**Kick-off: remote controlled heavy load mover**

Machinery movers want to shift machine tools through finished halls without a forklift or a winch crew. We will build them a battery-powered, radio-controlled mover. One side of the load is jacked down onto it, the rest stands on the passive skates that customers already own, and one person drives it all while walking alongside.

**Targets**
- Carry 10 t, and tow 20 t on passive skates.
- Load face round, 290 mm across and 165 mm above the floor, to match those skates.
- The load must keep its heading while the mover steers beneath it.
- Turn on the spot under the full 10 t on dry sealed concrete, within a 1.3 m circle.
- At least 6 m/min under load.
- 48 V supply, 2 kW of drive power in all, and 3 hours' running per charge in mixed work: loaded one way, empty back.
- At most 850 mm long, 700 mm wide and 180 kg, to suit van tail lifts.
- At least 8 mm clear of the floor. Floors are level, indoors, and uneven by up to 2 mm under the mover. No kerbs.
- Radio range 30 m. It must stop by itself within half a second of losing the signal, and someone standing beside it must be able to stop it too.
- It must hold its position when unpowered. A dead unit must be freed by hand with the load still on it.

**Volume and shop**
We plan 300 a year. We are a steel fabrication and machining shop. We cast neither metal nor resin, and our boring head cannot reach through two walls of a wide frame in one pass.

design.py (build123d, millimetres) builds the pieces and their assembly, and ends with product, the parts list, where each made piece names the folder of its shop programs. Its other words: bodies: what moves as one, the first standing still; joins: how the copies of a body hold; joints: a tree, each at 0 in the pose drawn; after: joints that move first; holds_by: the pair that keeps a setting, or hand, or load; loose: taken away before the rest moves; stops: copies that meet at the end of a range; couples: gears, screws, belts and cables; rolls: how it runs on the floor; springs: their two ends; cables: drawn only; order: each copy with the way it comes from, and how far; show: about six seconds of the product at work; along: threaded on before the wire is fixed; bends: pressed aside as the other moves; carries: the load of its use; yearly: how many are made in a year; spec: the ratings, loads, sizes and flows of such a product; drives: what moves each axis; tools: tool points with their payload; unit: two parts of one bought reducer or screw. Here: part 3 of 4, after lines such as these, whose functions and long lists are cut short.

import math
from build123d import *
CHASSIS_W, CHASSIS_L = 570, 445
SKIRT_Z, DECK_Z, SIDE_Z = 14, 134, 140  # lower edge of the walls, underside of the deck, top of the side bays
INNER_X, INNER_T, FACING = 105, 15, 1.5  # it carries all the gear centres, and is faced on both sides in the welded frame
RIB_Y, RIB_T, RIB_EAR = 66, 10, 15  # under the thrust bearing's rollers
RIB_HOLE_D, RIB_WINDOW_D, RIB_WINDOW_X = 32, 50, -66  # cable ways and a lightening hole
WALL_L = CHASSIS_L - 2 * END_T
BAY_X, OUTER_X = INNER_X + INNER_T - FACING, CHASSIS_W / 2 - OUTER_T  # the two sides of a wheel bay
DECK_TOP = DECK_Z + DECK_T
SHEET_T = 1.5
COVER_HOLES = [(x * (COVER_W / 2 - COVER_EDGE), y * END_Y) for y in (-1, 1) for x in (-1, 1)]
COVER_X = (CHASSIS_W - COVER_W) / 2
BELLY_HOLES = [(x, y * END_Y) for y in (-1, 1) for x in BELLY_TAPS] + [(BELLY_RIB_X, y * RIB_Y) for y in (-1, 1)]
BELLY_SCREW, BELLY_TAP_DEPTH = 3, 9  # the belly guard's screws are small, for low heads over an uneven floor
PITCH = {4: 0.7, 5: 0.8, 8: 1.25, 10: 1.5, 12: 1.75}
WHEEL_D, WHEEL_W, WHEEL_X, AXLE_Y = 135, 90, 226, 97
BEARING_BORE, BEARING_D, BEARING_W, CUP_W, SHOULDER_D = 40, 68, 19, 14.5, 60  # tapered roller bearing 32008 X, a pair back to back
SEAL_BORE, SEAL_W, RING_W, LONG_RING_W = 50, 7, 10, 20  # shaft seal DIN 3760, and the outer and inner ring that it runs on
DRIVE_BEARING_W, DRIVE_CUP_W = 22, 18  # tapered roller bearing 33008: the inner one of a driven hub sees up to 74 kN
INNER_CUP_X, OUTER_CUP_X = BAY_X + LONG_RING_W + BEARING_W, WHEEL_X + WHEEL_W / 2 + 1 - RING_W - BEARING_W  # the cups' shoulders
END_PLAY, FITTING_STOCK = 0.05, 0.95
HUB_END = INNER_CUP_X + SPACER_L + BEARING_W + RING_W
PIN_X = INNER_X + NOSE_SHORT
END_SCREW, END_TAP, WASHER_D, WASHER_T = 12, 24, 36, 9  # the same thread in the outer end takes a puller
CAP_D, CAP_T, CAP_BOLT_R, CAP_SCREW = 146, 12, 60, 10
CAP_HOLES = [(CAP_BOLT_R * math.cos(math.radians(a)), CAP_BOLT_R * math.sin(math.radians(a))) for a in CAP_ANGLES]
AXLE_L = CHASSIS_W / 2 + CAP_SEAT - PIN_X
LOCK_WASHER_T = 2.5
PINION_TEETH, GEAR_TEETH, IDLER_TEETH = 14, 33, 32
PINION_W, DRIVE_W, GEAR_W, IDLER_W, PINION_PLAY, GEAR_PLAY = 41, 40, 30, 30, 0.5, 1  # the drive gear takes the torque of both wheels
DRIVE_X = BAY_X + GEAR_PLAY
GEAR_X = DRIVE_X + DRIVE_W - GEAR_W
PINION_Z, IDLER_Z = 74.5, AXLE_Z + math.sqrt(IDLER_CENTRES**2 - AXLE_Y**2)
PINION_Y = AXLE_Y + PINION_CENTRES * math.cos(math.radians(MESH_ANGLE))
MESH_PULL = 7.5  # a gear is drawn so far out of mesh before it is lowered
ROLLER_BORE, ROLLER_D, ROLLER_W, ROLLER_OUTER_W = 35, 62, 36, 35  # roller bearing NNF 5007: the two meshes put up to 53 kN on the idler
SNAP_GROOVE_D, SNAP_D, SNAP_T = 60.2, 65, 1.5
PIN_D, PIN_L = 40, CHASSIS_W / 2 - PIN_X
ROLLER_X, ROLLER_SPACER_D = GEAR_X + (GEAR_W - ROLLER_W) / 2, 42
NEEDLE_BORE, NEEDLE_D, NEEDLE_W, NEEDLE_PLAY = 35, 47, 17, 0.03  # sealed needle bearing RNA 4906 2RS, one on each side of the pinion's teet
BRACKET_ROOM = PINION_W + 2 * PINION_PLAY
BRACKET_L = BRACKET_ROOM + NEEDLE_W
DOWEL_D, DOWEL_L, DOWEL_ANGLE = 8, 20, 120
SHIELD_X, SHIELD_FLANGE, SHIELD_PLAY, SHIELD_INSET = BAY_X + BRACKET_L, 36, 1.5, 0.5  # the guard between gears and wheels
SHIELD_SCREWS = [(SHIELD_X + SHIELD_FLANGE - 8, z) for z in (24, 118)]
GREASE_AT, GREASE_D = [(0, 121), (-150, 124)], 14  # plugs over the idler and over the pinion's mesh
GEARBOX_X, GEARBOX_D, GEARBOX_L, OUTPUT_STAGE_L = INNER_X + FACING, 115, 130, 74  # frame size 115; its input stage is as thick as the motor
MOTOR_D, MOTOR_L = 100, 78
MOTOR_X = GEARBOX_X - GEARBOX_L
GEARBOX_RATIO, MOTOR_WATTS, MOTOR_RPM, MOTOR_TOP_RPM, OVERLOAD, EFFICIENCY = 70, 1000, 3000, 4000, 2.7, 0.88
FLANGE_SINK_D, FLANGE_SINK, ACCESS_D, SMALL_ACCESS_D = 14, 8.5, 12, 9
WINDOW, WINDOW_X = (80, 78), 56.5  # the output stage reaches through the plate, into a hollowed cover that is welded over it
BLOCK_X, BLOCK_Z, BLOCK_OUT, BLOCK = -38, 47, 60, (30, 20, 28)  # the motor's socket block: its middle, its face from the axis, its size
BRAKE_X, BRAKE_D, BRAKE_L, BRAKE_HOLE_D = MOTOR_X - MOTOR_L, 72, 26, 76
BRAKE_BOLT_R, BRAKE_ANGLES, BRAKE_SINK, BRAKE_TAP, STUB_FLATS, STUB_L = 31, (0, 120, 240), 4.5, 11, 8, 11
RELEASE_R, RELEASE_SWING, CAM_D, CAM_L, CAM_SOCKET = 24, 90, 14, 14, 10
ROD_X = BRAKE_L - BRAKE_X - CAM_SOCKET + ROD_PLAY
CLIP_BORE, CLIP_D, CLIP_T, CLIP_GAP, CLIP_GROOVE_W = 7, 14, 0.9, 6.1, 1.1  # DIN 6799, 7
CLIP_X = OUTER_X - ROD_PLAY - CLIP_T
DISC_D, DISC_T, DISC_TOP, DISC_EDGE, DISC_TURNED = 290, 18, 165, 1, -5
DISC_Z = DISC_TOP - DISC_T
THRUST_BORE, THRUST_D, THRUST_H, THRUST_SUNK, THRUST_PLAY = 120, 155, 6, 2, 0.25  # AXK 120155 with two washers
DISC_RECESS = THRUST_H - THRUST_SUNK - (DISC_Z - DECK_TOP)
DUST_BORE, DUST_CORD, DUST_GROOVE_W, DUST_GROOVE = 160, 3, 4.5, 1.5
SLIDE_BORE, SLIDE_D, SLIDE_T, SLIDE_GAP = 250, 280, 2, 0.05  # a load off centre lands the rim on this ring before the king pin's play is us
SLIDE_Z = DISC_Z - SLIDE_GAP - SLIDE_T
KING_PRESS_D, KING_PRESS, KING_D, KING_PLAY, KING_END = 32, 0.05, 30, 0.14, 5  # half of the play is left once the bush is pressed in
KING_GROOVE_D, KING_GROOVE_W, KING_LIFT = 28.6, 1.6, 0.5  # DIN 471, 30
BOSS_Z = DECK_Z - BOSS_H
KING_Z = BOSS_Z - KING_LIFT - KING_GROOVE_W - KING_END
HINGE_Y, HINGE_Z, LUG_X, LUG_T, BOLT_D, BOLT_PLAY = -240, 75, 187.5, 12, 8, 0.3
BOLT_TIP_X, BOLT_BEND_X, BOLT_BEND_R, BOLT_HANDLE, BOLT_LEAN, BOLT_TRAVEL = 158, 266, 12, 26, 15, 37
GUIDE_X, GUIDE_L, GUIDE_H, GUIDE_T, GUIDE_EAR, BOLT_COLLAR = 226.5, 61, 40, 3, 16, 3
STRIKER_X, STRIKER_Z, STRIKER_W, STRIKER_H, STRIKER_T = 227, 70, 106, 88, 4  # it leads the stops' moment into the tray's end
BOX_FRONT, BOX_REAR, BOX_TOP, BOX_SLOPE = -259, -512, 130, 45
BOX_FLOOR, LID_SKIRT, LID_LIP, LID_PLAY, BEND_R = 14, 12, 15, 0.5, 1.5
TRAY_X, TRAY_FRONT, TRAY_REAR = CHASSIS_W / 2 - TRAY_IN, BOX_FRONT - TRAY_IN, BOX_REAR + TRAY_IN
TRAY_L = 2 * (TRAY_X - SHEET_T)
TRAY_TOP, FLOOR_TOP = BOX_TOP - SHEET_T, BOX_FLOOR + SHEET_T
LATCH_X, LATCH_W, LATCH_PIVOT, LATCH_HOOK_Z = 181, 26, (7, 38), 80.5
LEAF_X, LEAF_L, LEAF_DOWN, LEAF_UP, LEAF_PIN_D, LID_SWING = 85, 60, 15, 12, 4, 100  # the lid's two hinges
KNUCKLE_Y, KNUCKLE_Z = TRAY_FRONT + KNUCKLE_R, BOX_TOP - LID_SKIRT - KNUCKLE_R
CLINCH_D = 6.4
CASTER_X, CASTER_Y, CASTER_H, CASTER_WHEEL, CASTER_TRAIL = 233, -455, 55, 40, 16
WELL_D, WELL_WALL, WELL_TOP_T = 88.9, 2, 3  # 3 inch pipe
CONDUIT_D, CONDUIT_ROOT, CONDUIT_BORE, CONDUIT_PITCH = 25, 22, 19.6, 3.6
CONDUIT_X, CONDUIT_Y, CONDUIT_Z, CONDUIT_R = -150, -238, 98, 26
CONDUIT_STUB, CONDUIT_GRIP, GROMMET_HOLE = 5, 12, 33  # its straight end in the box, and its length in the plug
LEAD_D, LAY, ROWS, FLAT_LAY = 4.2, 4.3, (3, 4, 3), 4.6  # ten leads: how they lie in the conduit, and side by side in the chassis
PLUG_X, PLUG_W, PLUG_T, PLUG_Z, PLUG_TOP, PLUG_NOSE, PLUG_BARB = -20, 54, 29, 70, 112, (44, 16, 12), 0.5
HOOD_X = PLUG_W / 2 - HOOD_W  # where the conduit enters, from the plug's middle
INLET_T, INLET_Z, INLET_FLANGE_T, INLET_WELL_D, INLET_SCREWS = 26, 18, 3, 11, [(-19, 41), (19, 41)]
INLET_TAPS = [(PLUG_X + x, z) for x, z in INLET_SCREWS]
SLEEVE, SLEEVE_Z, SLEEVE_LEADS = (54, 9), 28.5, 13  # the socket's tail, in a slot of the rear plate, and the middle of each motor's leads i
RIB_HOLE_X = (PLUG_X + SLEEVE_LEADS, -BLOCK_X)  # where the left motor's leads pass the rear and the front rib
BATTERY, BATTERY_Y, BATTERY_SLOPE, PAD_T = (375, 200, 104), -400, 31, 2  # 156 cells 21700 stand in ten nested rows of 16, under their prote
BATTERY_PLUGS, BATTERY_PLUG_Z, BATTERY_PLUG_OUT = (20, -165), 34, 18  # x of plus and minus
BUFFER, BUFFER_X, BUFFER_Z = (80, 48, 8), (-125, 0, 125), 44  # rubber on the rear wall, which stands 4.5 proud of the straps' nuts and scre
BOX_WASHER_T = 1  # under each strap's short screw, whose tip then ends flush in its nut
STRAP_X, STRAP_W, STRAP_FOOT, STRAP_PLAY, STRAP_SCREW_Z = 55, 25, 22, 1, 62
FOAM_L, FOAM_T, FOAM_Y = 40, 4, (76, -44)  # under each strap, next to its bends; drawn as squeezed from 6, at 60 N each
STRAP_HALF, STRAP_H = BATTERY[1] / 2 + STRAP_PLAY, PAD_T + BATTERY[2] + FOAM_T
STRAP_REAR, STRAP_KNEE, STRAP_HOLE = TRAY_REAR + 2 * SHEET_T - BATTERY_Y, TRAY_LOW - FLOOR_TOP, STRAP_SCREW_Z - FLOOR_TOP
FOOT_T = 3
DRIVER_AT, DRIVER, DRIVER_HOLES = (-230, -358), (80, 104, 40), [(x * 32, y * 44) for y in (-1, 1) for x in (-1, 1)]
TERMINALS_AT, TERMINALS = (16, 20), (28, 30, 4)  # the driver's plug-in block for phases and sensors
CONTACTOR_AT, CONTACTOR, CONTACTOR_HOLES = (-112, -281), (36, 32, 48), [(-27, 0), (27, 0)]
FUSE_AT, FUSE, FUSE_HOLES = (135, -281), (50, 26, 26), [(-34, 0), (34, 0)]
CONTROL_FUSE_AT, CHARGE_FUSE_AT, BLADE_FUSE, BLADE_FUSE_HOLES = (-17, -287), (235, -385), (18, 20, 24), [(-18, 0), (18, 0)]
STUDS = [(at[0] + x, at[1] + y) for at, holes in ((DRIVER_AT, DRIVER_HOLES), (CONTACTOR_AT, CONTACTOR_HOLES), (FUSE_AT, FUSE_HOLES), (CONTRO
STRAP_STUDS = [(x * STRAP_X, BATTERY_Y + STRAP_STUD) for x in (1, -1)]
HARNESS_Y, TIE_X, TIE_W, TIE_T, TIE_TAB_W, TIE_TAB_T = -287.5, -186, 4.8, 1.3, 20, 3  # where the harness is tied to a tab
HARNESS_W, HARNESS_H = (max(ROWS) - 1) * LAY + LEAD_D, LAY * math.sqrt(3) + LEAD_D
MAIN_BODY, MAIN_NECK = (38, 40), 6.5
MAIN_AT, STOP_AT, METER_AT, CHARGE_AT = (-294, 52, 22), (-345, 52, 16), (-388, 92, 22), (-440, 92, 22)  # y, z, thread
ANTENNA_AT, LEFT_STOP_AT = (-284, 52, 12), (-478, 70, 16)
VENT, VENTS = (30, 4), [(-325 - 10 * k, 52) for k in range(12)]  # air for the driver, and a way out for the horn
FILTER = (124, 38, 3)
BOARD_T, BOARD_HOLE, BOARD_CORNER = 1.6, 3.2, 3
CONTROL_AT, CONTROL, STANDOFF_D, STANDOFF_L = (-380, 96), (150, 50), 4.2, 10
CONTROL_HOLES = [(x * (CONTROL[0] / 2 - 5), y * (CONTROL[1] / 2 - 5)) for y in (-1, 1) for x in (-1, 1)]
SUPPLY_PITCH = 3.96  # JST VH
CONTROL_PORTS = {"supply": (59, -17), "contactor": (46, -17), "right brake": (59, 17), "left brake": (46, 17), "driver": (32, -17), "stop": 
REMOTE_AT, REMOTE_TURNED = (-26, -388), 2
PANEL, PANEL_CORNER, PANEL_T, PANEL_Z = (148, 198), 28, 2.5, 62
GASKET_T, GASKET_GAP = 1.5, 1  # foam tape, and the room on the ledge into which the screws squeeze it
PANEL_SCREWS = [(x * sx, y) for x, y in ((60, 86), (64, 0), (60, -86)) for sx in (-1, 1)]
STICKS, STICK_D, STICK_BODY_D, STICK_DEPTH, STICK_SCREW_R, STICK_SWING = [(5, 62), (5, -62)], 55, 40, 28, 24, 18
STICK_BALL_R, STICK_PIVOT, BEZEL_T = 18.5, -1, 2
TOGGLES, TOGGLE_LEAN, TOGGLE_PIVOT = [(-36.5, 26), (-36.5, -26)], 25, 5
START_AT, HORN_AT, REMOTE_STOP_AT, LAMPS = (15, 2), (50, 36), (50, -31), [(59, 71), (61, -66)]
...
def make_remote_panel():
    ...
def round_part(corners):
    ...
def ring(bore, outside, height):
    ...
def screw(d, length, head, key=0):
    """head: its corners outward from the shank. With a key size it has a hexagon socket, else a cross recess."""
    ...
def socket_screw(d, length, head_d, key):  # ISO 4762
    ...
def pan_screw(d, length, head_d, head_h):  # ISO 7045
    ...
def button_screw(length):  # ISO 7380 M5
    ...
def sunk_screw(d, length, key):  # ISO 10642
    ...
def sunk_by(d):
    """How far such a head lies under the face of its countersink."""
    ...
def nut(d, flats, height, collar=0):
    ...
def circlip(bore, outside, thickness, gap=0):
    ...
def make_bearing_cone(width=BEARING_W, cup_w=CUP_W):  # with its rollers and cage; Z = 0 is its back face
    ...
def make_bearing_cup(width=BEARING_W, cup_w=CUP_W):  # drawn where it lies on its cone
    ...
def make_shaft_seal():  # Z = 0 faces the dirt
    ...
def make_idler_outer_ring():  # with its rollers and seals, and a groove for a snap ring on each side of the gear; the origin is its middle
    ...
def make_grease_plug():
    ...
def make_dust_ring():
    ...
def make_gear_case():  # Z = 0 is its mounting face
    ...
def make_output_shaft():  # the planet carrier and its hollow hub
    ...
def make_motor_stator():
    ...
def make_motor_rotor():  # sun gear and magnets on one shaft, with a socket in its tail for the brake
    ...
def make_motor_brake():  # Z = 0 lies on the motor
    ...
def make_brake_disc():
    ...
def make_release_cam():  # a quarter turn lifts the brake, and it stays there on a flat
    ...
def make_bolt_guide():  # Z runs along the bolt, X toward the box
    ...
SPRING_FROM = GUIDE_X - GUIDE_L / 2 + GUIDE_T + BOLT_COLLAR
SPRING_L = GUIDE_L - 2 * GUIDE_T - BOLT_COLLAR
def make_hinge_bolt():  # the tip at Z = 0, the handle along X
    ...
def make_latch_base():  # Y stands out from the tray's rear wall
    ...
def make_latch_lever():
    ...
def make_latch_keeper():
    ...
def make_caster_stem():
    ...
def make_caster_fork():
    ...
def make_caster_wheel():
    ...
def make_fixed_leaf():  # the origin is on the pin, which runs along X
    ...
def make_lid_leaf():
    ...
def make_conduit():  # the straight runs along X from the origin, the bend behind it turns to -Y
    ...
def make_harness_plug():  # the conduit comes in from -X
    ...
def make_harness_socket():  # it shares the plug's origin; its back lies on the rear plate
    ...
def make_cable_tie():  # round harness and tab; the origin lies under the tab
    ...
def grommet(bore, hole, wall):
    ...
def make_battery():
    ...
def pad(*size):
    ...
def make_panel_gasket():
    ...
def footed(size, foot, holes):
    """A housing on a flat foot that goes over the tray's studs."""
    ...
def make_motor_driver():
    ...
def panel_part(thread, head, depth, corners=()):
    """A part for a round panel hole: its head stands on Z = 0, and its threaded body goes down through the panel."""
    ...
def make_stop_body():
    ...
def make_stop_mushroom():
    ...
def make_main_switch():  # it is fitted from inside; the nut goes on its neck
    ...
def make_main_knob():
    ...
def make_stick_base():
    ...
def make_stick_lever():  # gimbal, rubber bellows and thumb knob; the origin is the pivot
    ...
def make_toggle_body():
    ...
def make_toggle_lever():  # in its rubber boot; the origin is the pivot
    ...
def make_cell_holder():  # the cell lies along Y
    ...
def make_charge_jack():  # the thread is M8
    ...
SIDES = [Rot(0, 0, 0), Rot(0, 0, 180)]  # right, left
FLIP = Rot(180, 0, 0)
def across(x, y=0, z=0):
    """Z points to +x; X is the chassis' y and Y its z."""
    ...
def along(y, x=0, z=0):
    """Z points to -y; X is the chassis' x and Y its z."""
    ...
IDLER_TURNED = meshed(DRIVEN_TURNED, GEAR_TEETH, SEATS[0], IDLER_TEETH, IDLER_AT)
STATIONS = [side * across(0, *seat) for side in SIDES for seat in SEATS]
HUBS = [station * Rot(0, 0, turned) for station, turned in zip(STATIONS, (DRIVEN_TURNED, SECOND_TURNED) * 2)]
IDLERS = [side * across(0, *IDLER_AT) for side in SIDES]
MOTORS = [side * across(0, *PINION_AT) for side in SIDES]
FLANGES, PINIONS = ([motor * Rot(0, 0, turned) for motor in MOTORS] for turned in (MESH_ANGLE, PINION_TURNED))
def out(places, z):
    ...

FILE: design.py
def hub_ends(inner, outer):
    """The inner places of the two hubs without a pinion, and all four outer ones; Z points into the hub."""
    return out(STATIONS[1::2], inner) + [place * FLIP for place in out(STATIONS, outer)]


CUPS, CONES = (hub_ends(INNER_CUP_X - BEARING_W, OUTER_CUP_X + BEARING_W + play) for play in (0, END_PLAY))
DRIVE_BEARINGS = out(STATIONS[::2], INNER_CUP_X - DRIVE_BEARING_W)
SEALS = [station * Pos(0, 0, x) for station, x in zip(STATIONS, (DRIVE_X, GEAR_X) * 2)] + [place * FLIP for place in out(STATIONS, WHEEL_X + CORE_FACE)]
IDLER_MIDDLES = out(IDLERS, ROLLER_X + ROLLER_W / 2)
BRAKES = out(MOTORS, BRAKE_X)
RELEASES = [motor * Pos(-RELEASE_R, 0) * FLIP for motor in MOTORS]  # the right brake's rod comes out on the left side
SHIELDS = [side * across(SHIELD_X) * Rot(0, 0, -90) for side in SIDES]
SHIELD_BOLTS = [side * place for side in SIDES for place in [along(WALL_L / 2 - SHEET_T, *spot) for spot in SHIELD_SCREWS] + [across(SHIELD_X + SHEET_T, *spot) for spot in WALL_DOWELS]]
STRAP_BOLTS = [along(TRAY_REAR, x, z) for x, z, _ in TRAY_REAR_HOLES]
RIBS = [along(y * RIB_Y + RIB_T / 2) for y in (-1, 1)]
LEAVES = [Pos(x * LEAF_X, KNUCKLE_Y, KNUCKLE_Z) for x in (1, -1)]
CAP_BOLTS = [station * Pos(x, y, CHASSIS_W / 2 + CAP_T) for station in STATIONS for x, y in CAP_HOLES]
END_WASHERS = [place * FLIP for place in out(STATIONS + IDLERS, INNER_X)]

BOLTS = [Location(Plane((0, HINGE_Y, HINGE_Z), (0, -1, 0), (way, 0, 0))) for way in (1, -1)]
LATCHES = [Pos(x * LATCH_X, TRAY_REAR) * Rot(0, 0, 180) for x in (1, -1)]
CASTERS = [Pos(x * CASTER_X, CASTER_Y) for x in (1, -1)]
MAIN, BOX_STOP, METER, CHARGE = (across(TRAY_X, y, z) for y, z, _ in (MAIN_AT, STOP_AT, METER_AT, CHARGE_AT))
ANTENNA, LEFT_STOP = (across(-TRAY_X, y, z) * FLIP for y, z, _ in (ANTENNA_AT, LEFT_STOP_AT))
CONTROL_PLACE = across(STANDOFF_L - TRAY_X, *CONTROL_AT)
TIE = Pos(TIE_X, HARNESS_Y, CONDUIT_Z - HARNESS_H / 2 - TIE_TAB_T)
REMOTE = Pos(*REMOTE_AT, BOX_TOP) * Rot(0, 0, REMOTE_TURNED)
REMOTE_BOARD_PLACE = REMOTE * Pos(*REMOTE_BOARD_AT, REMOTE_BOARD_Z)
JACK = REMOTE * JACK_SEAT


def on_panel(*spots, z=0):
    return [REMOTE * Pos(x, y, PANEL_Z + z) for x, y in spots]


def behind(place, wall):
    """Where the nut of a panel part goes."""
    return place * Pos(0, 0, -wall) * FLIP


START, HORN, REMOTE_STOP = on_panel(START_AT, HORN_AT, REMOTE_STOP_AT)

if __name__ == "__main__":
    inner_wall, outer_wall, cross_rib, hinge_lug = make_inner_wall(), make_outer_wall(), make_cross_rib(), make_hinge_lug()
    side_cover, bearing_cap, axle, wheel_core, tread = make_side_cover(), make_bearing_cap(), make_axle(), make_wheel_core(), make_tread()
    axle_spacer, seal_ring, wheel_gear, idler_gear, pinion = make_axle_spacer(), make_seal_ring(), make_wheel_gear(), make_idler_gear(), make_pinion()
    pinion_bracket, gear_guard, grease_plug, gearbox_cover = make_pinion_bracket(), make_gear_guard(), make_grease_plug(), make_gearbox_cover()
    drive_gear, long_seal_ring, idler_spacer, release_rod = make_drive_gear(), make_long_seal_ring(), make_idler_spacer(), make_release_rod()
    idler_pin, end_washer, caster_well, well_top = make_idler_pin(), make_end_washer(), make_caster_well(), make_well_top()
    striker_plate, battery_strap, battery_pad, strap_pad = make_striker_plate(), make_battery_strap(), pad(STRAP_W, BATTERY[1] - 10, PAD_T), pad(STRAP_W, FOAM_L, FOAM_T)
    bearing_cup, bearing_cone, shaft_seal, needle_bearing = make_bearing_cup(), make_bearing_cone(), make_shaft_seal(), round_part(sleeve(NEEDLE_BORE, NEEDLE_D, NEEDLE_W))
    roller_inner, roller_outer, snap_ring = ring(ROLLER_BORE, 42, ROLLER_W), make_idler_outer_ring(), circlip(SNAP_GROOVE_D, SNAP_D, SNAP_T)
    gear_case, output_shaft, stator, rotor, brake = make_gear_case(), make_output_shaft(), make_motor_stator(), make_motor_rotor(), make_motor_brake()
    cap_screw, lock_washer, gearbox_screw, flush_screw = socket_screw(CAP_SCREW, 25, 16, 8), ring(10.2, 16, LOCK_WASHER_T), socket_screw(8, 80, 13, 6), sunk_screw(8, 30, 5)
    end_screw, guard_screw, guide_screw, cover_screw = socket_screw(END_SCREW, 30, 18, 10), button_screw(8), button_screw(16), pan_screw(5, 10, 9.5, 3.7)
    dowel = round_part([(0, 0), (3.2, 0), (DOWEL_D / 2, 0.8), (DOWEL_D / 2, DOWEL_L - 0.8), (3.2, DOWEL_L), (0, DOWEL_L)])
    box_screw, clinch_nut = button_screw(8), round_part([(2.5, -0.9), (CLINCH_D / 2, -0.9), (CLINCH_D / 2, 0), (4.35, 0), (4.35, 2), (2.5, 2)])
    brake_disc, release_cam, brake_screw, rod_clip = make_brake_disc(), make_release_cam(), socket_screw(4, 30, 7, 3), circlip(CLIP_BORE, CLIP_D, CLIP_T, CLIP_GAP)
    strap_screw, strap_washer, buffer = button_screw(6), ring(5.3, 10, BOX_WASHER_T), pad(*BUFFER)
    fixed_leaf, lid_leaf = make_fixed_leaf(), make_lid_leaf()
    belly_screw = screw(BELLY_SCREW, 8, [(1.5, 0), (2.85, 0), (2.85, 0.3), (2.5, 0.8), (1.3, 1.65)], 2)  # ISO 7380 M3
    drive_cup, drive_cone, drive_seal_ring = make_bearing_cup(DRIVE_BEARING_W, DRIVE_CUP_W), make_bearing_cone(DRIVE_BEARING_W, DRIVE_CUP_W), make_drive_seal_ring()
    board_screw, stick_screw, case_screw = pan_screw(3, 6, 5.6, 2.4), pan_screw(2.5, 8, 5, 2.1), pan_screw(2.9, 9.5, 5.5, 2.4)
    stud, stud_nut, caster_nut, standoff = round_part([(0, 0), (2.5, 0), (2.5, 11.4), (1.9, 12), (0, 12)]), nut(5, 8, 4.7, 1.5), nut(10, 16, 8.4, 3), ring(3, STANDOFF_D, STANDOFF_L)
    stick_nut, nut_12, nut_16, nut_22 = nut(2.5, 5, 2), nut(12, 17, 3), nut(16, 20, 3), nut(22, 27, 3)
    bolt_guide, hinge_bolt, bolt_spring = make_bolt_guide(), make_hinge_bolt(), ring(8.8, 10.4, SPRING_L)
    latch_base, latch_lever, latch_keeper = make_latch_base(), make_latch_lever(), make_latch_keeper()
    caster_stem, caster_fork, caster_wheel = make_caster_stem(), make_caster_fork(), make_caster_wheel()
    rib_grommet, stop_body, stop_mushroom = grommet(25, RIB_HOLE_D, RIB_T), make_stop_body(), make_stop_mushroom()
    stick_base, stick_lever, toggle_body, toggle_lever = make_stick_base(), make_stick_lever(), make_toggle_body(), make_toggle_lever()
    lamp = round_part([(0, -12), (2.6, -12), (LAMP_D / 2 + 0.5, -PANEL_T), (LAMP_D / 2, -PANEL_T), (LAMP_D / 2, 0), (4, 0), (4, 1), (2.5, 1.5), (2, 0.8), (1.2, 2), (0, 2.2)])
    assembly = Compound(children=[
        Pos(0, 0, DECK_Z) * make_deck(),  # Deck-1
        *[side * across(INNER_X) * inner_wall for side in SIDES],  # Inner wall
        *[side * across(OUTER_X) * outer_wall for side in SIDES],  # Outer wall
        SIDES[1] * along(-WALL_L / 2) * make_front_plate(),  # Front plate-1
        along(-WALL_L / 2) * make_rear_plate(),  # Rear plate-1
        *[side * along(-CHASSIS_L / 2, WINDOW_X, PINION_Z) * gearbox_cover for side in SIDES],  # Gearbox cover
        *[place * cross_rib for place in RIBS],  # Cross rib
        Pos(0, 0, BOSS_Z) * make_pivot_boss(),  # Pivot boss-1
        *[across(x + LUG_T / 2, HINGE_Y, HINGE_Z) * Rot(0, 180, 0) * hinge_lug for x in (LUG_X, -LUG_X)],  # Hinge lug
        *[side * Pos(COVER_X, 0, SIDE_Z) * side_cover for side in SIDES],  # Side cover
        *[side * Pos(COVER_X + x, y, SIDE_Z + SHEET_T) * cover_screw for side in SIDES for x, y in COVER_HOLES],  # Cover screw
        Pos(0, 0, SKIRT_Z - SHEET_T) * make_belly_guard(),  # Belly guard-1
        *[place * gear_guard for place in SHIELDS],  # Gear guard
        *[side * across(SHIELD_X, *spot) * grease_plug for side in SIDES for spot in GREASE_AT],  # Grease plug
        *[Pos(x, y, SKIRT_Z - SHEET_T) * FLIP * belly_screw for x, y in BELLY_HOLES],  # Belly screw
        *[place * guard_screw for place in SHIELD_BOLTS + [along(-CHASSIS_L / 2 - INLET_FLANGE_T, x, z) for x, z in INLET_TAPS]],  # Guard screw
        *[place * bearing_cap for place in out(STATIONS, CHASSIS_W / 2)],  # Bearing cap
        *[place * lock_washer for place in CAP_BOLTS],  # Lock washer
        *[place * cap_screw for place in out(CAP_BOLTS, LOCK_WASHER_T)],  # Cap screw
        *[place * bearing_cup for place in CUPS],  # Bearing cup
        *[place * bearing_cone for place in CONES],  # Bearing cone
        *[place * drive_cup for place in DRIVE_BEARINGS],  # Drive bearing cup
        *[place * drive_cone for place in DRIVE_BEARINGS],  # Drive bearing cone
        *[place * drive_seal_ring for place in out(STATIONS[::2], BAY_X)],  # Drive seal ring
        *[place * long_seal_ring for place in out(STATIONS[1::2], BAY_X)],  # Long seal ring
        *[place * seal_ring for place in out(STATIONS, HUB_END - RING_W)],  # Seal ring
        *[place * shaft_seal for place in SEALS],  # Shaft seal
        *[place * axle for place in out(STATIONS, PIN_X)],  # Axle
        *[place * axle_spacer for place in out(STATIONS, INNER_CUP_X)],  # Axle spacer
        *[place * wheel_core for place in out(HUBS, WHEEL_X)],  # Wheel core
        *[place * tread for place in out(HUBS, WHEEL_X)],  # Tread
        *[place * drive_gear for place in out(HUBS[::2], GEAR_X)],  # Drive gear
        *[place * wheel_gear for place in out(HUBS[1::2], GEAR_X)],  # Wheel gear
        *[place * Rot(0, 0, IDLER_TURNED) * idler_gear for place in out(IDLER_MIDDLES, -IDLER_W / 2)],  # Idler gear
        *[place * idler_pin for place in out(IDLERS, PIN_X)],  # Idler pin
        *[place * idler_spacer for place in out(IDLERS, BAY_X)],  # Idler spacer
        *[place * roller_inner for place in out(IDLERS, ROLLER_X)],  # Idler inner ring
        *[place * roller_outer for place in IDLER_MIDDLES],  # Idler outer ring
        *[place * snap_ring for place in out(IDLER_MIDDLES, IDLER_W / 2) + out(IDLER_MIDDLES, -IDLER_W / 2 - SNAP_T)],  # Snap ring
        *[place * end_washer for place in END_WASHERS],  # End washer
        *[place * end_screw for place in out(END_WASHERS, WASHER_T)],  # End screw
        *[place * pinion for place in out(PINIONS, PINION_X)],  # Pinion
        *[place * pinion_bracket for place in out(FLANGES, BAY_X)],  # Pinion bracket
        *[place * needle_bearing for place in out(MOTORS, BAY_X - NEEDLE_W) + out(MOTORS, BAY_X + BRACKET_ROOM)],  # Needle bearing
        *[place * Pos(x, y, BAY_X - DOWEL_L / 2) * dowel for place in FLANGES for x, y in BRACKET_DOWELS],  # Dowel
        *[place * gear_case for place in out(FLANGES, GEARBOX_X)],  # Gear case
        *[place * output_shaft for place in out(PINIONS, GEARBOX_X)],  # Output shaft
        *[place * stator for place in out(MOTORS, MOTOR_X)],  # Motor stator
        *[place * rotor for place in out(MOTORS, MOTOR_X)],  # Motor rotor
        *[place * brake for place in BRAKES],  # Motor brake
        *[place * brake_disc for place in BRAKES],  # Brake disc
        *[place * Pos(-RELEASE_R, 0, -BRAKE_L) * release_cam for place in BRAKES],  # Release cam
        *[place * Pos(x, y, BRAKE_SINK - BRAKE_L) * FLIP * brake_screw for place in BRAKES for x, y in BRAKE_BOLTS],  # Brake screw
        *[place * release_rod for place in out(RELEASES, ROD_X)],  # Release rod
        *[place * Rot(0, 0, 90) * rod_clip for place in out(RELEASES, CLIP_X)],  # Rod clip
        *[place * Pos(x, y, BAY_X + BRACKET_L - FLANGE_SINK) * gearbox_screw for place in FLANGES for x, y in BRACKET_BOLTS],  # Gearbox screw
        *[place * Pos(x, y, BAY_X - sunk_by(8)) * flush_screw for place in FLANGES for x, y in SUNK_BOLTS],  # Flush screw
        *[place * Pos(x, BLOCK_Z) * rib_grommet for place, x in zip(RIBS, RIB_HOLE_X)],  # Rib grommet
        Pos(0, 0, BOSS_Z) * make_pivot_bush(),  # Pivot bush-1
        Pos(0, 0, DECK_TOP - THRUST_SUNK) * ring(THRUST_BORE, THRUST_D, THRUST_H - 1),  # Thrust cage-1
        Pos(0, 0, DISC_Z + DISC_RECESS - 1) * ring(THRUST_BORE, THRUST_D, 1),  # Thrust washer-1
        Pos(0, 0, DECK_TOP - DUST_GROOVE + DUST_CORD / 2) * make_dust_ring(),  # Dust ring-1
        Pos(0, 0, SLIDE_Z) * ring(SLIDE_BORE, SLIDE_D, SLIDE_T),  # Slide ring-1
        Pos(0, 0, DISC_Z) * Rot(0, 0, DISC_TURNED) * make_turntable(),  # Turntable-1
        Pos(0, 0, KING_Z) * make_king_pin(),  # King pin-1
        Pos(0, 0, KING_Z + KING_END) * circlip(KING_GROOVE_D, 38, 1.5),  # King circlip-1
        Pos(PLUG_X, CONDUIT_Y) * make_harness_socket(),  # Harness socket-1
        Pos(PLUG_X, CONDUIT_Y) * make_harness_plug(),  # Harness plug-1
        Pos(CONDUIT_X + CONDUIT_R, CONDUIT_Y, CONDUIT_Z) * make_conduit(),  # Conduit-1
        Pos(0, 0, 0) * make_tray(),  # Tray-1
        across(TRAY_L / 2) * make_right_tray_end(),  # Right tray end-1
        across(-TRAY_X) * make_left_tray_end(),  # Left tray end-1
        *[place * caster_well for place in out(CASTERS, FLOOR_TOP)],  # Caster well
        *[place * well_top for place in out(CASTERS, CASTER_H)],  # Well top
        *[place * caster_stem for place in CASTERS],  # Caster stem
        *[place * caster_fork for place in CASTERS],  # Caster fork
        *[place * across(0, -CASTER_TRAIL, CASTER_WHEEL / 2) * caster_wheel for place in CASTERS],  # Caster wheel
        *[place * caster_nut for place in out(CASTERS, CASTER_H + WELL_TOP_T)],  # Caster nut
        along(TRAY_FRONT + STRIKER_T, STRIKER_X, STRIKER_Z) * striker_plate,  # Striker plate-1
        along(TRAY_FRONT, -STRIKER_X, STRIKER_Z) * Rot(0, 180, 0) * striker_plate,  # Striker plate-2
        *[place * bolt_guide for place in out(BOLTS, GUIDE_X)],  # Bolt guide
        *[place * Rot(0, 0, way * (90 - BOLT_LEAN)) * hinge_bolt for place, way in zip(out(BOLTS, BOLT_TIP_X), (1, -1))],  # Hinge bolt
        *[place * bolt_spring for place in out(BOLTS, SPRING_FROM)],  # Bolt spring
        *[along(TRAY_FRONT + STRIKER_T + GUIDE_T, x, z) * FLIP * guide_screw for x, z in GUIDE_SCREWS],  # Guide screw
        *[along(TRAY_FRONT - SHEET_T, x, z) * stud_nut for x, z in GUIDE_SCREWS],  # Guide nut
        TIE * make_tie_tab(),  # Tie tab-1
        TIE * make_cable_tie(),  # Cable tie-1
        along(TRAY_FRONT, CONDUIT_X, CONDUIT_Z) * grommet(CONDUIT_D - 2, GROMMET_HOLE, SHEET_T),  # Box grommet-1
        across(-TRAY_L / 2, (VENTS[0][0] + VENTS[-1][0]) / 2, VENTS[0][1]) * pad(*FILTER),  # Vent filter-1
        *[Pos(x, y, BOX_FLOOR) * stud for x, y in STUDS + STRAP_STUDS],  # Stud
        *[Pos(x, y, FLOOR_TOP + t) * stud_nut for spots, t in ((STUDS, FOOT_T), (STRAP_STUDS, SHEET_T)) for x, y in spots],  # Stud nut
        Pos(0, BATTERY_Y, FLOOR_TOP + PAD_T) * make_battery(),  # Battery-1
        *[Pos(x, BATTERY_Y, FLOOR_TOP) * battery_pad for x in (STRAP_X, -STRAP_X)],  # Battery pad
        *[Pos(x, BATTERY_Y + y, FLOOR_TOP + STRAP_H - FOAM_T) * strap_pad for x in (STRAP_X, -STRAP_X) for y in FOAM_Y],  # Strap pad
        *[Pos(x, BATTERY_Y, FLOOR_TOP) * battery_strap for x in (STRAP_X, -STRAP_X)],  # Battery strap
        *[place * clinch_nut for place in [along(TRAY_FRONT - SHEET_T, x, z) for x, z in LEAF_SCREWS] + [along(BATTERY_Y + STRAP_REAR, x, z) * FLIP for x, z, _ in TRAY_REAR_HOLES]],  # Clinch nut
        *[along(TRAY_FRONT + SHEET_T, x, z) * FLIP * box_screw for x, z in LEAF_SCREWS],  # Box screw
        *[place * strap_washer for place in STRAP_BOLTS],  # Strap washer
        *[place * strap_screw for place in out(STRAP_BOLTS, BOX_WASHER_T)],  # Strap screw
        *[along(TRAY_REAR + SHEET_T, x, BUFFER_Z) * FLIP * buffer for x in BUFFER_X],  # Rear buffer
        Pos(*DRIVER_AT, FLOOR_TOP) * make_motor_driver(),  # Motor driver-1
        Pos(*CONTACTOR_AT, FLOOR_TOP) * footed(CONTACTOR, (66, 16), CONTACTOR_HOLES),  # Contactor-1
        Pos(*FUSE_AT, FLOOR_TOP) * footed(FUSE, (80, 16), FUSE_HOLES),  # Fuse-1
        Pos(*CONTROL_FUSE_AT, FLOOR_TOP) * footed(BLADE_FUSE, (46, 14), BLADE_FUSE_HOLES),  # Control fuse-1
        Pos(*CHARGE_FUSE_AT, FLOOR_TOP) * footed(BLADE_FUSE, (46, 14), BLADE_FUSE_HOLES),  # Charge fuse-1
        *[across(-TRAY_X, y, z) * standoff for y, z in STANDOFFS],  # Standoff
        CONTROL_PLACE * make_control_board(),  # Control board-1
        *[CONTROL_PLACE * Pos(x, y, BOARD_T) * board_screw for x, y in CONTROL_HOLES],  # Board screw
        MAIN * make_main_switch(),  # Main switch-1
        MAIN * make_main_knob(),  # Main knob-1
        METER * panel_part(22, (29, 4), 30),  # Charge meter-1
        CHARGE * panel_part(22, (27, 4), 26, [(8, 4), (8, -6)]),  # Charge socket-1
        CHARGE * round_part([(0, 2), (6, 2), (6, -2), (7.5, -2), (8, -1), (8, 4), (13.5, 4), (13.5, 6), (0, 6)]),  # Socket cap-1
        ANTENNA * panel_part(12, (36, 8), 14, [(12, 12)]),  # Antenna-1
        *[place * stop_body for place in (BOX_STOP, REMOTE_STOP, LEFT_STOP)],  # Stop switch
        *[place * stop_mushroom for place in (BOX_STOP, REMOTE_STOP, LEFT_STOP)],  # Stop mushroom
        *[place * nut_22 for place in (MAIN, behind(METER, SHEET_T), behind(CHARGE, SHEET_T))],  # Large panel nut
        *[place * nut_16 for place in (behind(BOX_STOP, SHEET_T), behind(REMOTE_STOP, PANEL_T), behind(START, PANEL_T), behind(LEFT_STOP, SHEET_T))],  # Panel nut
        *[place * nut_12 for place in (behind(ANTENNA, SHEET_T), behind(HORN, PANEL_T), *on_panel(*TOGGLES))],  # Small panel nut
        Pos(0, 0, 0) * make_lid(),  # Lid-1
        across(-CHASSIS_W / 2) * make_lid_end(),  # Lid end-1
        across(CHASSIS_W / 2) * make_right_lid_end(),  # Right lid end-1
        *[place * fixed_leaf for place in LEAVES],  # Fixed leaf
        *[place * lid_leaf for place in LEAVES],  # Lid leaf
        *[place * latch_base for place in LATCHES],  # Latch base
        *[place * latch_lever for place in LATCHES],  # Latch lever
        *[place * latch_keeper for place in LATCHES],  # Latch keeper
        REMOTE * make_remote_case(),  # Remote case-1
        REMOTE * Pos(0, 0, UNDER_PANEL) * make_remote_panel(),  # Remote panel-1
        REMOTE * Pos(0, 0, UNDER_PANEL - GASKET_T) * make_panel_gasket(),  # Panel gasket-1
        REMOTE * AERIAL_SEAT * pad(*AERIAL),  # Remote antenna-1
        REMOTE_BOARD_PLACE * make_remote_board(),  # Remote board-1
        *[place * case_screw for place in on_panel(*PANEL_SCREWS) + [REMOTE * Pos(x, y, z) for posts, z in ((BOARD_POSTS, REMOTE_BOARD_Z + BOARD_T), (HOLDER_POSTS, HOLDER_Z + HOLDER_T)) for x, y in posts]],  # Case screw
        REMOTE * Pos(CELL_X, 0, HOLDER_Z) * make_cell_holder(),  # Cell holder-1
        REMOTE * along(CELL_L / 2, CELL_X, CELL_Z) * round_part([(0, 0), (CELL_D / 2, 0), (CELL_D / 2, CELL_L), (0, CELL_L)]),  # Remote cell-1
        JACK * make_charge_jack(),  # Charge jack-1
        behind(JACK, JACK_WALL) * nut(8, 13, 4),  # Jack nut-1
        *[place * stick_base for place in on_panel(*STICKS)],  # Stick base
        *[place * stick_lever for place in on_panel(*STICKS, z=STICK_PIVOT)],  # Stick lever
        *[place * stick_screw for place in on_panel(*STICK_SCREWS, z=BEZEL_T)],  # Stick screw
        *[behind(place, PANEL_T) * stick_nut for place in on_panel(*STICK_SCREWS)],  # Stick nut
        *[place * toggle_body for place in on_panel(*TOGGLES)],  # Toggle switch
        *[place * Rot(0, -TOGGLE_LEAN, 0) * toggle_lever for place in on_panel(*TOGGLES, z=TOGGLE_PIVOT)],  # Toggle lever
        START * panel_part(16, (21, 2), 26, [(7.55, 2), (7.55, -4)]),  # Start switch-1
        START * round_part([(0, -2), (7.5, -2), (7.5, 2), (0, 2.5)]),  # Start button-1
        HORN * panel_part(12, (16, 4), 20, [(4.55, 4), (4.55, -2)]),  # Horn switch-1
        HORN * round_part([(0, 0), (4.5, 0), (4.5, 6), (3, 7), (0, 7.3)]),  # Horn button-1
        *[place * lamp for place in on_panel(*LAMPS)],  # Lamp
    ])


# ---------------------------------------------------------------- cables
def cable(d, colour, *corners, place=None):
    """A cable through corners (x, y, z), each rounded to three diameters or to a fourth number."""
    points = [Vector(*corner[:3]) for corner in corners]
    ways = [(b - a).normalized() for a, b in zip(points, points[1:])]
    through = [(points[0], ways[0])]
    for corner, point, a, b in zip(corners[1:], points[1:], ways, ways[1:]):
        radius, half = (*corner, 3.2 * d)[3], math.radians(a.get_angle(b)) / 2
        run, rise = radius * math.tan(half), radius / math.cos(half) - radius
        through += [(point - a * run, a), (point + (b - a).normalized() * rise, (a + b).normalized()), (point + b * run, b)]
    through.append((points[-1], ways[-1]))
    if place:
        through = [((place * Pos(p)).position, w.rotate(Axis.Z, REMOTE_TURNED)) for p, w in through]
    rides = lambda p: "remote" if place else "box" if p.Y < TRAY_FRONT else "chassis"
    return {"d": d, "finish": f"{colour} rubber", "through": [[rides(p), list(p), list(w)] for p, w in through]}


BOARD_FACE, DRIVER_TOP, DRIVER_FRONT = STANDOFF_L + BOARD_T - TRAY_X, FLOOR_TOP + DRIVER[2], DRIVER_AT[1] + DRIVER[1] / 2

PORT = {name: (CONTROL_AT[0] + y, CONTROL_AT[1] + z) for name, (y, z) in CONTROL_PORTS.items()}
POWER_Y, BLOCK_Y = BATTERY_Y + BATTERY[1] / 2 + BATTERY_PLUG_OUT, PINION_Y - BLOCK_OUT
MAIN_X, TAP_Y, TAP_Z = TRAY_X - SHEET_T - MAIN_BODY[1], CONTROL_FUSE_AT[1], FLOOR_TOP + BLADE_FUSE[2]
CONTACTOR_IN, CONTACTOR_OUT, CONTACTOR_Z = CONTACTOR_AT[0] + CONTACTOR[0] / 2, CONTACTOR_AT[0] - CONTACTOR[0] / 2, 52
DRIVER_PLUS, DRIVER_MINUS = DRIVER_AT[0] - 12, DRIVER_AT[0] + 12
BEHIND_BATTERY = BATTERY_Y - BATTERY[1] / 2 - 3.5
UNDER_MOTOR = (SKIRT_Z + PINION_Z - MOTOR_D / 2) / 2
CHARGE_IN, CHARGE_OUT = TRAY_X - 26, BATTERY[0] / 2 + 6
MOTOR_LEADS = ("yellow", "green", "blue", "black", "grey")  # three phases, sensors, brake
HARNESS = (MOTOR_LEADS[:3], MOTOR_LEADS[:4], ("black", "left brake", "right brake"))


def harness_lead(row, k):
    """From the driver's terminals, or a brake's plug on the board, through tie and conduit to the plug."""
    a, z, name = (k - (ROWS[row] - 1) / 2) * LAY, CONDUIT_Z + (row - 1) * LAY * math.sqrt(3) / 2, HARNESS[row][k]
    x, y = DRIVER_AT[0] + TERMINALS_AT[0] - 1.6 * a, DRIVER_AT[1] + TERMINALS_AT[1] + 10 * (1 - row)
    start = [(BOARD_FACE, *PORT[name]), (x, *PORT[name])] if name in PORT else [(x, y, DRIVER_TOP + TERMINALS[2]), (x, y, z)]
    conduit = [(x, HARNESS_Y + a, z), (CONDUIT_X - a, HARNESS_Y + a, z), (CONDUIT_X - a, CONDUIT_Y + a, z, CONDUIT_R + a), (PLUG_X + HOOD_X, CONDUIT_Y + a, z)]
    return cable(LEAD_D, "grey" if name in PORT else name, *start, *conduit)


def motor_lead(side, k):
    """From the socket under the right motor: back up to that motor's block, or on through the ribs to the left one's."""
    a, y = (k - 2) * FLAT_LAY, -WALL_L / 2
    x, end = PLUG_X - side * SLEEVE_LEADS + a, side * BLOCK_X + a
    under = [(x, y, SLEEVE_Z), (x, y + 5, SLEEVE_Z), (x, y + 21, UNDER_MOTOR)]
    through_ribs = [(x, -135, UNDER_MOTOR), (x, -92, BLOCK_Z), (x, -48 - a / 3, BLOCK_Z), (end, 48 - a / 3, BLOCK_Z)]
    rise = [(x, 16 - BLOCK_Y, UNDER_MOTOR), (x, 16 - BLOCK_Y, BLOCK_Z)] if side > 0 else through_ribs
    return cable(LEAD_D, MOTOR_LEADS[k], *under, *rise, (end, -side * BLOCK_Y, BLOCK_Z))


def brake_lead(side):
    """The brake's own lead goes round the motor's tail, and plugs into its block."""
    x, slope = (BRAKE_X - INNER_X) / 2, math.radians(30)
    corners = [(x, BRAKE_D / 2), (x, MOTOR_D / 2 + 12), (BLOCK_X - BLOCK[2] / 2, MOTOR_D / 2 + 12)]
    return cable(3, "grey", *[(side * x, side * (r * math.cos(slope) - PINION_Y), PINION_Z - r * math.sin(slope)) for x, r in corners])


def remote_lead(port, at, depth):
    """From a control's underside down to its plug on the remote's board."""
    x, y = (a + b for a, b in zip(REMOTE_BOARD_AT, REMOTE_PORTS[port]))
    top, low = PANEL_Z - depth, REMOTE_BOARD_Z + BOARD_T
    way = [(*at, top), (x, y, top - 10)] if at else [(x, y, top)]
    return cable(2, "grey", *way, (x, y, low), place=REMOTE)


CELL_PORT, CHARGE_PORT = ((REMOTE_BOARD_AT[0] + x, y) for x, y in (REMOTE_PORTS["cell"], REMOTE_PORTS["charge"]))
RADIO_PORT = [a + b for a, b in zip(REMOTE_BOARD_AT, REMOTE_PORTS["radio"])]
# Rails and what hangs on them
#   48 V power (54.6 V full), 50 A working, held to 80 A by the driver: battery > 100 A fuse > main switch > contactor > driver > battery, in 10 mm2.
#     Right and left motor, 24 A rated and 65 A peak each: driver channels 1 and 2, three 4 mm2 silicone leads each through conduit, plug and socket.
#     Each motor's Hall sensors and winding thermistor go back to its channel in one cable; the driver takes the current back when a winding is hot.
#   48 V control, 1 A: contactor's input > 3 A fuse > control board > driver's minus, in 0.75 mm2. A high-side switch and then the box's two stop buttons, in series,
#     pass it on to the contactor's coil (0.1 A) and the right and left brake (0.3 A each); the main program switches each on its low side.
#     The high-side switch hangs on a 0.2 s timer, which a second microcontroller retriggers only for a fresh run packet of the paired remote.
#     The charge meter hangs on the same rail ahead of both. Plugs: supply VH 2, each stop button XH 4, meter PH 2, driver XH 3, each coil XH 2.
#   3.3 V, 0.2 A, from the board's converter: both microcontrollers, timer, radio (antenna by coaxial cable) and the serial line to the driver.
#   Charging, 54.6 V 10 A: charge socket > 15 A fuse > the battery's management board, in 1.5 mm2.
#   Remote, 3.7 V cell > stop button > 3.3 V regulator, 0.15 A: sticks, toggles, buttons, lamps and antenna, each on its own plug.
#     The button's second pole has a stop packet sent, on the charge of a capacitor.
CABLES = [
    cable(7, "red", (BATTERY_PLUGS[0] + 9, POWER_Y, BATTERY_PLUG_Z), (FUSE_AT[0] - FUSE[0] / 2, POWER_Y, BATTERY_PLUG_Z)),
    cable(7, "red", (FUSE_AT[0] + FUSE[0] / 2, POWER_Y, BATTERY_PLUG_Z), (190, POWER_Y, BATTERY_PLUG_Z), (220, MAIN_AT[0], MAIN_AT[1] - 10), (MAIN_X, MAIN_AT[0], MAIN_AT[1] - 10)),
    cable(7, "red", (MAIN_X, MAIN_AT[0], MAIN_AT[1] + 10), (205, MAIN_AT[0], MAIN_AT[1] + 10), (155, -274, CONTACTOR_Z), (CONTACTOR_IN, -274, CONTACTOR_Z)),
    cable(7, "red", (CONTACTOR_OUT, -274, CONTACTOR_Z), (-160, -274, CONTACTOR_Z), (DRIVER_PLUS, -274, 44), (DRIVER_PLUS, DRIVER_FRONT, 44)),
    cable(7, "black", (BATTERY_PLUGS[1] - 9, POWER_Y, BATTERY_PLUG_Z), (DRIVER_MINUS, POWER_Y, BATTERY_PLUG_Z), (DRIVER_MINUS, DRIVER_FRONT, BATTERY_PLUG_Z)),
    *[harness_lead(row, k) for row, leads in enumerate(ROWS) for k in range(leads)],
    *[motor_lead(side, k) for side in (1, -1) for k in range(len(MOTOR_LEADS))],
    *[brake_lead(side) for side in (1, -1)],
    cable(2.2, "red", (CONTACTOR_IN, TAP_Y, CONTACTOR_Z), (CONTROL_FUSE_AT[0] - 4, TAP_Y, CONTACTOR_Z), (CONTROL_FUSE_AT[0] - 4, TAP_Y, TAP_Z)),
    cable(2.2, "red", (CONTROL_FUSE_AT[0] + 4, TAP_Y, TAP_Z), (CONTROL_FUSE_AT[0] + 4, TAP_Y, 76), (-246, TAP_Y, 76), (-246, PORT["supply"][0] + SUPPLY_PITCH / 2, PORT["supply"][1]), (BOARD_FACE, PORT["supply"][0] + SUPPLY_PITCH / 2, PORT["supply"][1])),
    cable(2.2, "black", (DRIVER_MINUS, DRIVER_FRONT, 42), (DRIVER_MINUS, -296, 42), (DRIVER_MINUS, -296, 72), (-240, -296, 72), (-240, PORT["supply"][0] - SUPPLY_PITCH / 2, PORT["supply"][1]), (BOARD_FACE, PORT["supply"][0] - SUPPLY_PITCH / 2, PORT["supply"][1])),
    cable(3.5, "grey", (*CONTACTOR_AT, FLOOR_TOP + CONTACTOR[2]), (*CONTACTOR_AT, 82), (-233, CONTACTOR_AT[1], 82), (-233, *PORT["contactor"]), (BOARD_FACE, *PORT["contactor"])),
    cable(4, "grey", (BOARD_FACE, *PORT["driver"]), (-256, *PORT["driver"]), (-256, PORT["driver"][0], DRIVER_TOP)),
    cable(4, "grey", (TRAY_X - 34, *STOP_AT[:2]), (212, *STOP_AT[:2]), (212, -400, 79), (212, BEHIND_BATTERY, 79), (-216, BEHIND_BATTERY, 79), (-216, -470, 79), (-216, *PORT["stop"]), (BOARD_FACE, *PORT["stop"])),
    cable(3.5, "grey", (TRAY_X - 30, *METER_AT[:2]), (202, *METER_AT[:2]), (202, -420, 73), (202, BEHIND_BATTERY, 73), (-204, BEHIND_BATTERY, 73), (-204, *PORT["meter"]), (BOARD_FACE, *PORT["meter"])),
    cable(4, "grey", (34 - TRAY_X, *LEFT_STOP_AT[:2]), (-232, *LEFT_STOP_AT[:2]), (-232, *PORT["left stop"]), (BOARD_FACE, *PORT["left stop"])),
    cable(1.8, "black", (14 - TRAY_X, *ANTENNA_AT[:2]), (-258, *ANTENNA_AT[:2]), (-258, ANTENNA_AT[0], 96), (-258, *PORT["radio"]), (BOARD_FACE, *PORT["radio"])),
    cable(3, "black", (CHARGE_IN, CHARGE_AT[0] - 4, CHARGE_AT[1]), (CHARGE_OUT, CHARGE_AT[0] - 4, CHARGE_AT[1])),
    *[
        cable(3, "red", (x, CHARGE_AT[0] + 4, CHARGE_AT[1]), (pole, CHARGE_AT[0] + 4, CHARGE_AT[1]), (pole, CHARGE_FUSE_AT[1], 65), (pole, CHARGE_FUSE_AT[1], TAP_Z))
        for x, pole in ((CHARGE_IN, CHARGE_FUSE_AT[0] + 4), (CHARGE_OUT, CHARGE_FUSE_AT[0] - 4))
    ],
    cable(1.2, "black", (*RADIO_PORT, REMOTE_BOARD_Z + BOARD_T), (*RADIO_PORT, AERIAL_AT[1]), tuple((AERIAL_SEAT * Pos(0, 0, AERIAL[2])).position), place=REMOTE),
    *[remote_lead(port, None, depth) for port, depth in (("steer", STICK_DEPTH), ("travel", STICK_DEPTH), ("speed", 24.5), ("cruise", 24.5), ("start", 26), ("horn", 20), ("stop", 34))],
    *[remote_lead(port, at, 12) for port, at in zip(("link", "low"), LAMPS)],
    cable(2, "red", (CELL_X, CELL_L / 2 + 1, CELL_Z + 3.5), (CELL_X, CELL_L / 2 + 1, 35), (*CELL_PORT, 35), (*CELL_PORT, REMOTE_BOARD_Z + BOARD_T), place=REMOTE),
    cable(2, "red", tuple((JACK_SEAT * Pos(0, 0, -13)).position), tuple((JACK_SEAT * Pos(0, 0, -26)).position), (-19, -30, 30), (*CHARGE_PORT, 30), (*CHARGE_PORT, REMOTE_BOARD_Z + BOARD_T), place=REMOTE),
]


# ---------------------------------------------------------------- the product
def copies(name, first, last=None):
    return [f"{name}-{k}" for k in range(first, (last or first) + 1)]


def numbered(k, *names):
    return [f"{name}-{k}" for name in names]


def made(name, material, finish, **more):
    return {name: {"folder": name.lower().replace(" ", "_"), "material": material, "finish": finish, **more}}


def bought(name, what, finish=None, grams=None, **more):
    return {name: {"bought": what, **({"finish": finish} if finish else {}), **({"grams": grams} if grams else {}), **more}}


def thread(male, d, pitch, start, end):
    return {"male": male, "d": d, "pitch": pitch, "from": list(start), "to": list(end)}


def panel_thread(d):
    return [thread(True, d, 1, (0, 0, 0), (0, 0, -10))]


def at(place):
    return list(place.position)


def way(place, axis="z"):
    return [round(v, 6) for v in getattr(Plane(place), f"{axis}_dir")]


def put(names, source=None, travel=None, **more):
    return {"put": names, **({"from": list(source), "travel": travel} if source else {}), **more}


RED, BLACK, STEEL, STAINLESS, ZINC, PLASTIC = "#a5121e paint", "black paint", "steel", "stainless steel", "zinc steel", "black plastic"
S355, SS304, GEAR_STEEL, SHAFT_STEEL, C45 = "structural steel S355", "stainless steel 304", "case-hardening steel 16MnCr5", "alloy steel 42CrMo4", "steel C45"
GEARMOTOR = "brushless motor 48 V 1000 W 3000 rpm (4000 unloaded) with thermistor, on a sealed planetary gearbox of frame size 115, 70:1, 300 Nm rated and 600 Nm peak"
BRAKE = "enclosed power-off brake 48 V 14 W 4 Nm for the motor's tail, with plug-in hub and quarter-turn release"
ROLLER, NEEDLE = "sealed double-row cylindrical roller bearing NNF 5007 35x62x36, 105 kN static", "sealed needle bearing with machined ring RNA 4906 2RS 35x47x17, greased for life, 32 kN static"
DRIVE_TAPERED = "tapered roller bearing 33008 40x68x22, at least 81.4 kN static"
TAPERED, THRUST = "tapered roller bearing 32008 X 40x68x19, 71 kN static", "needle thrust bearing AXK 120155 with two AS washers, 680 kN static"
LID_HINGE = "stainless torque hinge 60 mm, 1.5 Nm, with a stop at 100 degrees"
SPRING_BOLT, CASTER, LATCH = "stainless spring bolt 8 mm", "swivel castor 40 mm with M10 stem, 40 kg", "stainless weld-on toggle latch, adjustable"
MAIN_SWITCH, STOP_BUTTON = "battery isolator key switch 60 V 100 A", "latching emergency stop button 16 mm, two poles, 60 V 3 A, twist to release"
STICK, TOGGLE = "Hall joystick, one axis, spring centred, 3.3 V", "toggle switch 12 mm with boot, 3 A"
START_BUTTON, HORN_BUTTON = "metal push button 16 mm, 2 A", "push button 12 mm, 1 A"
RATIO = GEARBOX_RATIO * GEAR_TEETH / PINION_TEETH
WHEEL_TORQUE = MOTOR_WATTS / (MOTOR_RPM * math.pi / 30) * RATIO * EFFICIENCY
PAYLOAD_KG = 10000
X, Y, Z = Vector(1, 0, 0), Vector(0, 1, 0), Vector(0, 0, 1)
HANDS = [(1, "right", X), (2, "left", -X)]
WHEELS = [(1, "right drive", X), (2, "right front wheel", X), (3, "left drive", -X), (4, "left rear wheel", -X)]
HUB_GEARS = {1: "Drive gear-1", 2: "Wheel gear-1", 3: "Drive gear-2", 4: "Wheel gear-2"}
INNER_ENDS = {  # each hub's inner cup, cone and seal ring
    k: numbered((k + 1) // 2, *(("Drive bearing cup", "Drive bearing cone", "Drive seal ring") if k % 2 else ("Bearing cup", "Bearing cone", "Long seal ring")))
    for k in HUB_GEARS
}
LID_ENDS = ["Lid end-1", "Right lid end-1"]
TOGGLE_WAY = Z.rotate(Axis.Y, -TOGGLE_LEAN)
ROLL = [-1, 0, 0]  # every axle turns about this to go forward
FRAME_WELDS = (  # 6 mm MIG fillets, 4 mm round the gearbox covers, and none where the inner walls are faced or a gearmotor lies; the tabs are plug welded
    [[wall, end] for wall in copies("Inner wall", 1, 2) + copies("Outer wall", 1, 2) for end in ("Front plate-1", "Rear plate-1")]
    + [[rib, wall] for rib in copies("Cross rib", 1, 2) for wall in copies("Inner wall", 1, 2)]
    + [["Deck-1", other] for other in copies("Inner wall", 1, 2) + copies("Cross rib", 1, 2) + ["Front plate-1", "Rear plate-1", "Pivot boss-1"]]
    + [[lug, "Rear plate-1"] for lug in copies("Hinge lug", 1, 2)]
    + [["Gearbox cover-1", "Rear plate-1"], ["Gearbox cover-2", "Front plate-1"]]
)
BOX_WELDS = (  # TIG
    [[piece, "Tray-1"] for piece in ("Right tray end-1", "Left tray end-1", "Tie tab-1", *copies("Striker plate", 1, 2))]
    + [pair for k in (1, 2) for pair in ([f"Caster well-{k}", "Tray-1"], numbered(k, "Well top", "Caster well"), [LID_ENDS[k - 1], "Lid-1"], [f"Latch base-{k}", "Tray-1"], [f"Latch keeper-{k}", "Lid-1"], [f"Lid leaf-{k}", "Lid-1"])]
)


def pin_threads(length):
    return [thread(False, END_SCREW, PITCH[END_SCREW], (0, 0, end), (0, 0, end + way * END_TAP)) for end, way in ((0, 1), (length, -1))]


def out_of_mesh(side, gear, mate):
    """A gear leaves along the line of centres, and then downward."""
    y, z = (MESH_PULL * (a - b) / math.dist(gear, mate) for a, b in zip(gear, mate))
    return [[0, side.X * y, z], [0, 0, -140]]


def wheel_steps(k, mate):
    """The hub is built on the bench and gauged for its spacer, greased, lifted into mesh, and pinned by its axle."""
    _, name, side = WHEELS[k - 1]
    return [
        {"group": name, "steps": [
            put([f"Wheel core-{k}"]),
            put([f"Tread-{k}"], in_place="poured"),
            put([HUB_GEARS[k]], -side, 60),
            put(INNER_ENDS[k][:2], -side, 45),
            put([f"Shaft seal-{k}"], -side, 15),
            put(INNER_ENDS[k][2:], -side, 25),
            put([f"Axle spacer-{k}"], side, 120),
            put(numbered(k + 2, "Bearing cup", "Bearing cone"), side, 35),
            put([f"Shaft seal-{k + 4}"], side, 15),
            put([f"Seal ring-{k}"], side, 15),
        ]},
        put([f"@{name}"], path=out_of_mesh(side, SEATS[(k - 1) % 2], mate)),
        put([f"Axle-{k}"], side, 190),
        put([f"End washer-{k}"], -Z, 80),
        put([f"End screw-{k}"], -side, 35),
        put([f"Bearing cap-{k}"], side, 10),
        put(copies("Lock washer", 6 * k - 5, 6 * k), side, 10),
        put(copies("Cap screw", 6 * k - 5, 6 * k), side, 30),
    ]


product = {
    "name": "Radio-controlled machinery skate",
    "yearly": 300,
    "pieces": {
        **made("Deck", S355, RED),
        **made("Inner wall", S355, RED),
        **made("Outer wall", S355, RED),
        **made("Front plate", S355, RED),
        **made("Rear plate", S355, RED),
        **made("Gearbox cover", S355, RED),
        **made("Cross rib", S355, RED),
        **made("Pivot boss", S355, RED),
        **made("Hinge lug", S355, RED),
        **made("Side cover", SS304, STAINLESS),
        **made("Belly guard", "galvanised steel DX51D", ZINC),
        **made("Gear guard", "galvanised steel DX51D", ZINC),
        **made("Bearing cap", S355, RED),
        **made("Axle", SHAFT_STEEL, STEEL, threads=pin_threads(AXLE_L)),
        **made("Wheel core", C45, STEEL),
        **made("Tread", "TPU", "#d8431f plastic"),
        **made("Axle spacer", C45, STEEL),
        **made("Seal ring", SHAFT_STEEL, STEEL),
        **made("Long seal ring", SHAFT_STEEL, STEEL),
        **made("Drive seal ring", SHAFT_STEEL, STEEL),
        **made("Drive gear", GEAR_STEEL, STEEL),
        **made("Wheel gear", GEAR_STEEL, STEEL),
        **made("Idler gear", GEAR_STEEL, STEEL),
        **made("Pinion", GEAR_STEEL, STEEL),
        **made("Pinion bracket", C45, "blackened steel"),
        **made("Idler pin", SHAFT_STEEL, STEEL, threads=pin_threads(PIN_L)),
        **made("Idler spacer", C45, STEEL),
        **made("End washer", C45, ZINC),
        **made("Release rod", C45, ZINC),
        **made("Pivot bush", "phosphor bronze", "bronze"),
        **made("Turntable", S355, BLACK),
        **made("King pin", SHAFT_STEEL, BLACK),
        **made("Tray", SS304, STAINLESS),
        **made("Right tray end", SS304, STAINLESS),
        **made("Left tray end", SS304, STAINLESS),
        **made("Caster well", SS304, STAINLESS),
        **made("Well top", SS304, STAINLESS),
        **made("Striker plate", SS304, STAINLESS),
        **made("Tie tab", SS304, STAINLESS),
        **made("Battery strap", SS304, STAINLESS),
        **made("Lid", SS304, STAINLESS),
        **made("Lid end", SS304, STAINLESS),
        **made("Right lid end", SS304, STAINLESS),
        **made("Control board", "FR4", "green"),
        **made("Remote case", "PA6-GF30", "#c22630 plastic"),
        **made("Remote panel", "aluminium 5052-H32", "#46474b paint"),
        **made("Remote board", "FR4", "green"),
        **bought("Cover screw", "ISO7045 M5x10", STAINLESS),
        **bought("Belly screw", "ISO7380 M3x8 with locking patch"),
        **bought("Guard screw", "ISO7380 M5x8 with locking patch"),
        **bought("Guide screw", "ISO7380 M5x16", STAINLESS),
        **bought("Guide nut", "ISO7040 M5", STAINLESS),
        **bought("Cap screw", "ISO4762 M10x25", RED),
        **bought("Lock washer", "DIN 7980 spring washer 10", RED, 2),
        **bought("Gearbox screw", "ISO4762 M8x80 with locking patch"),
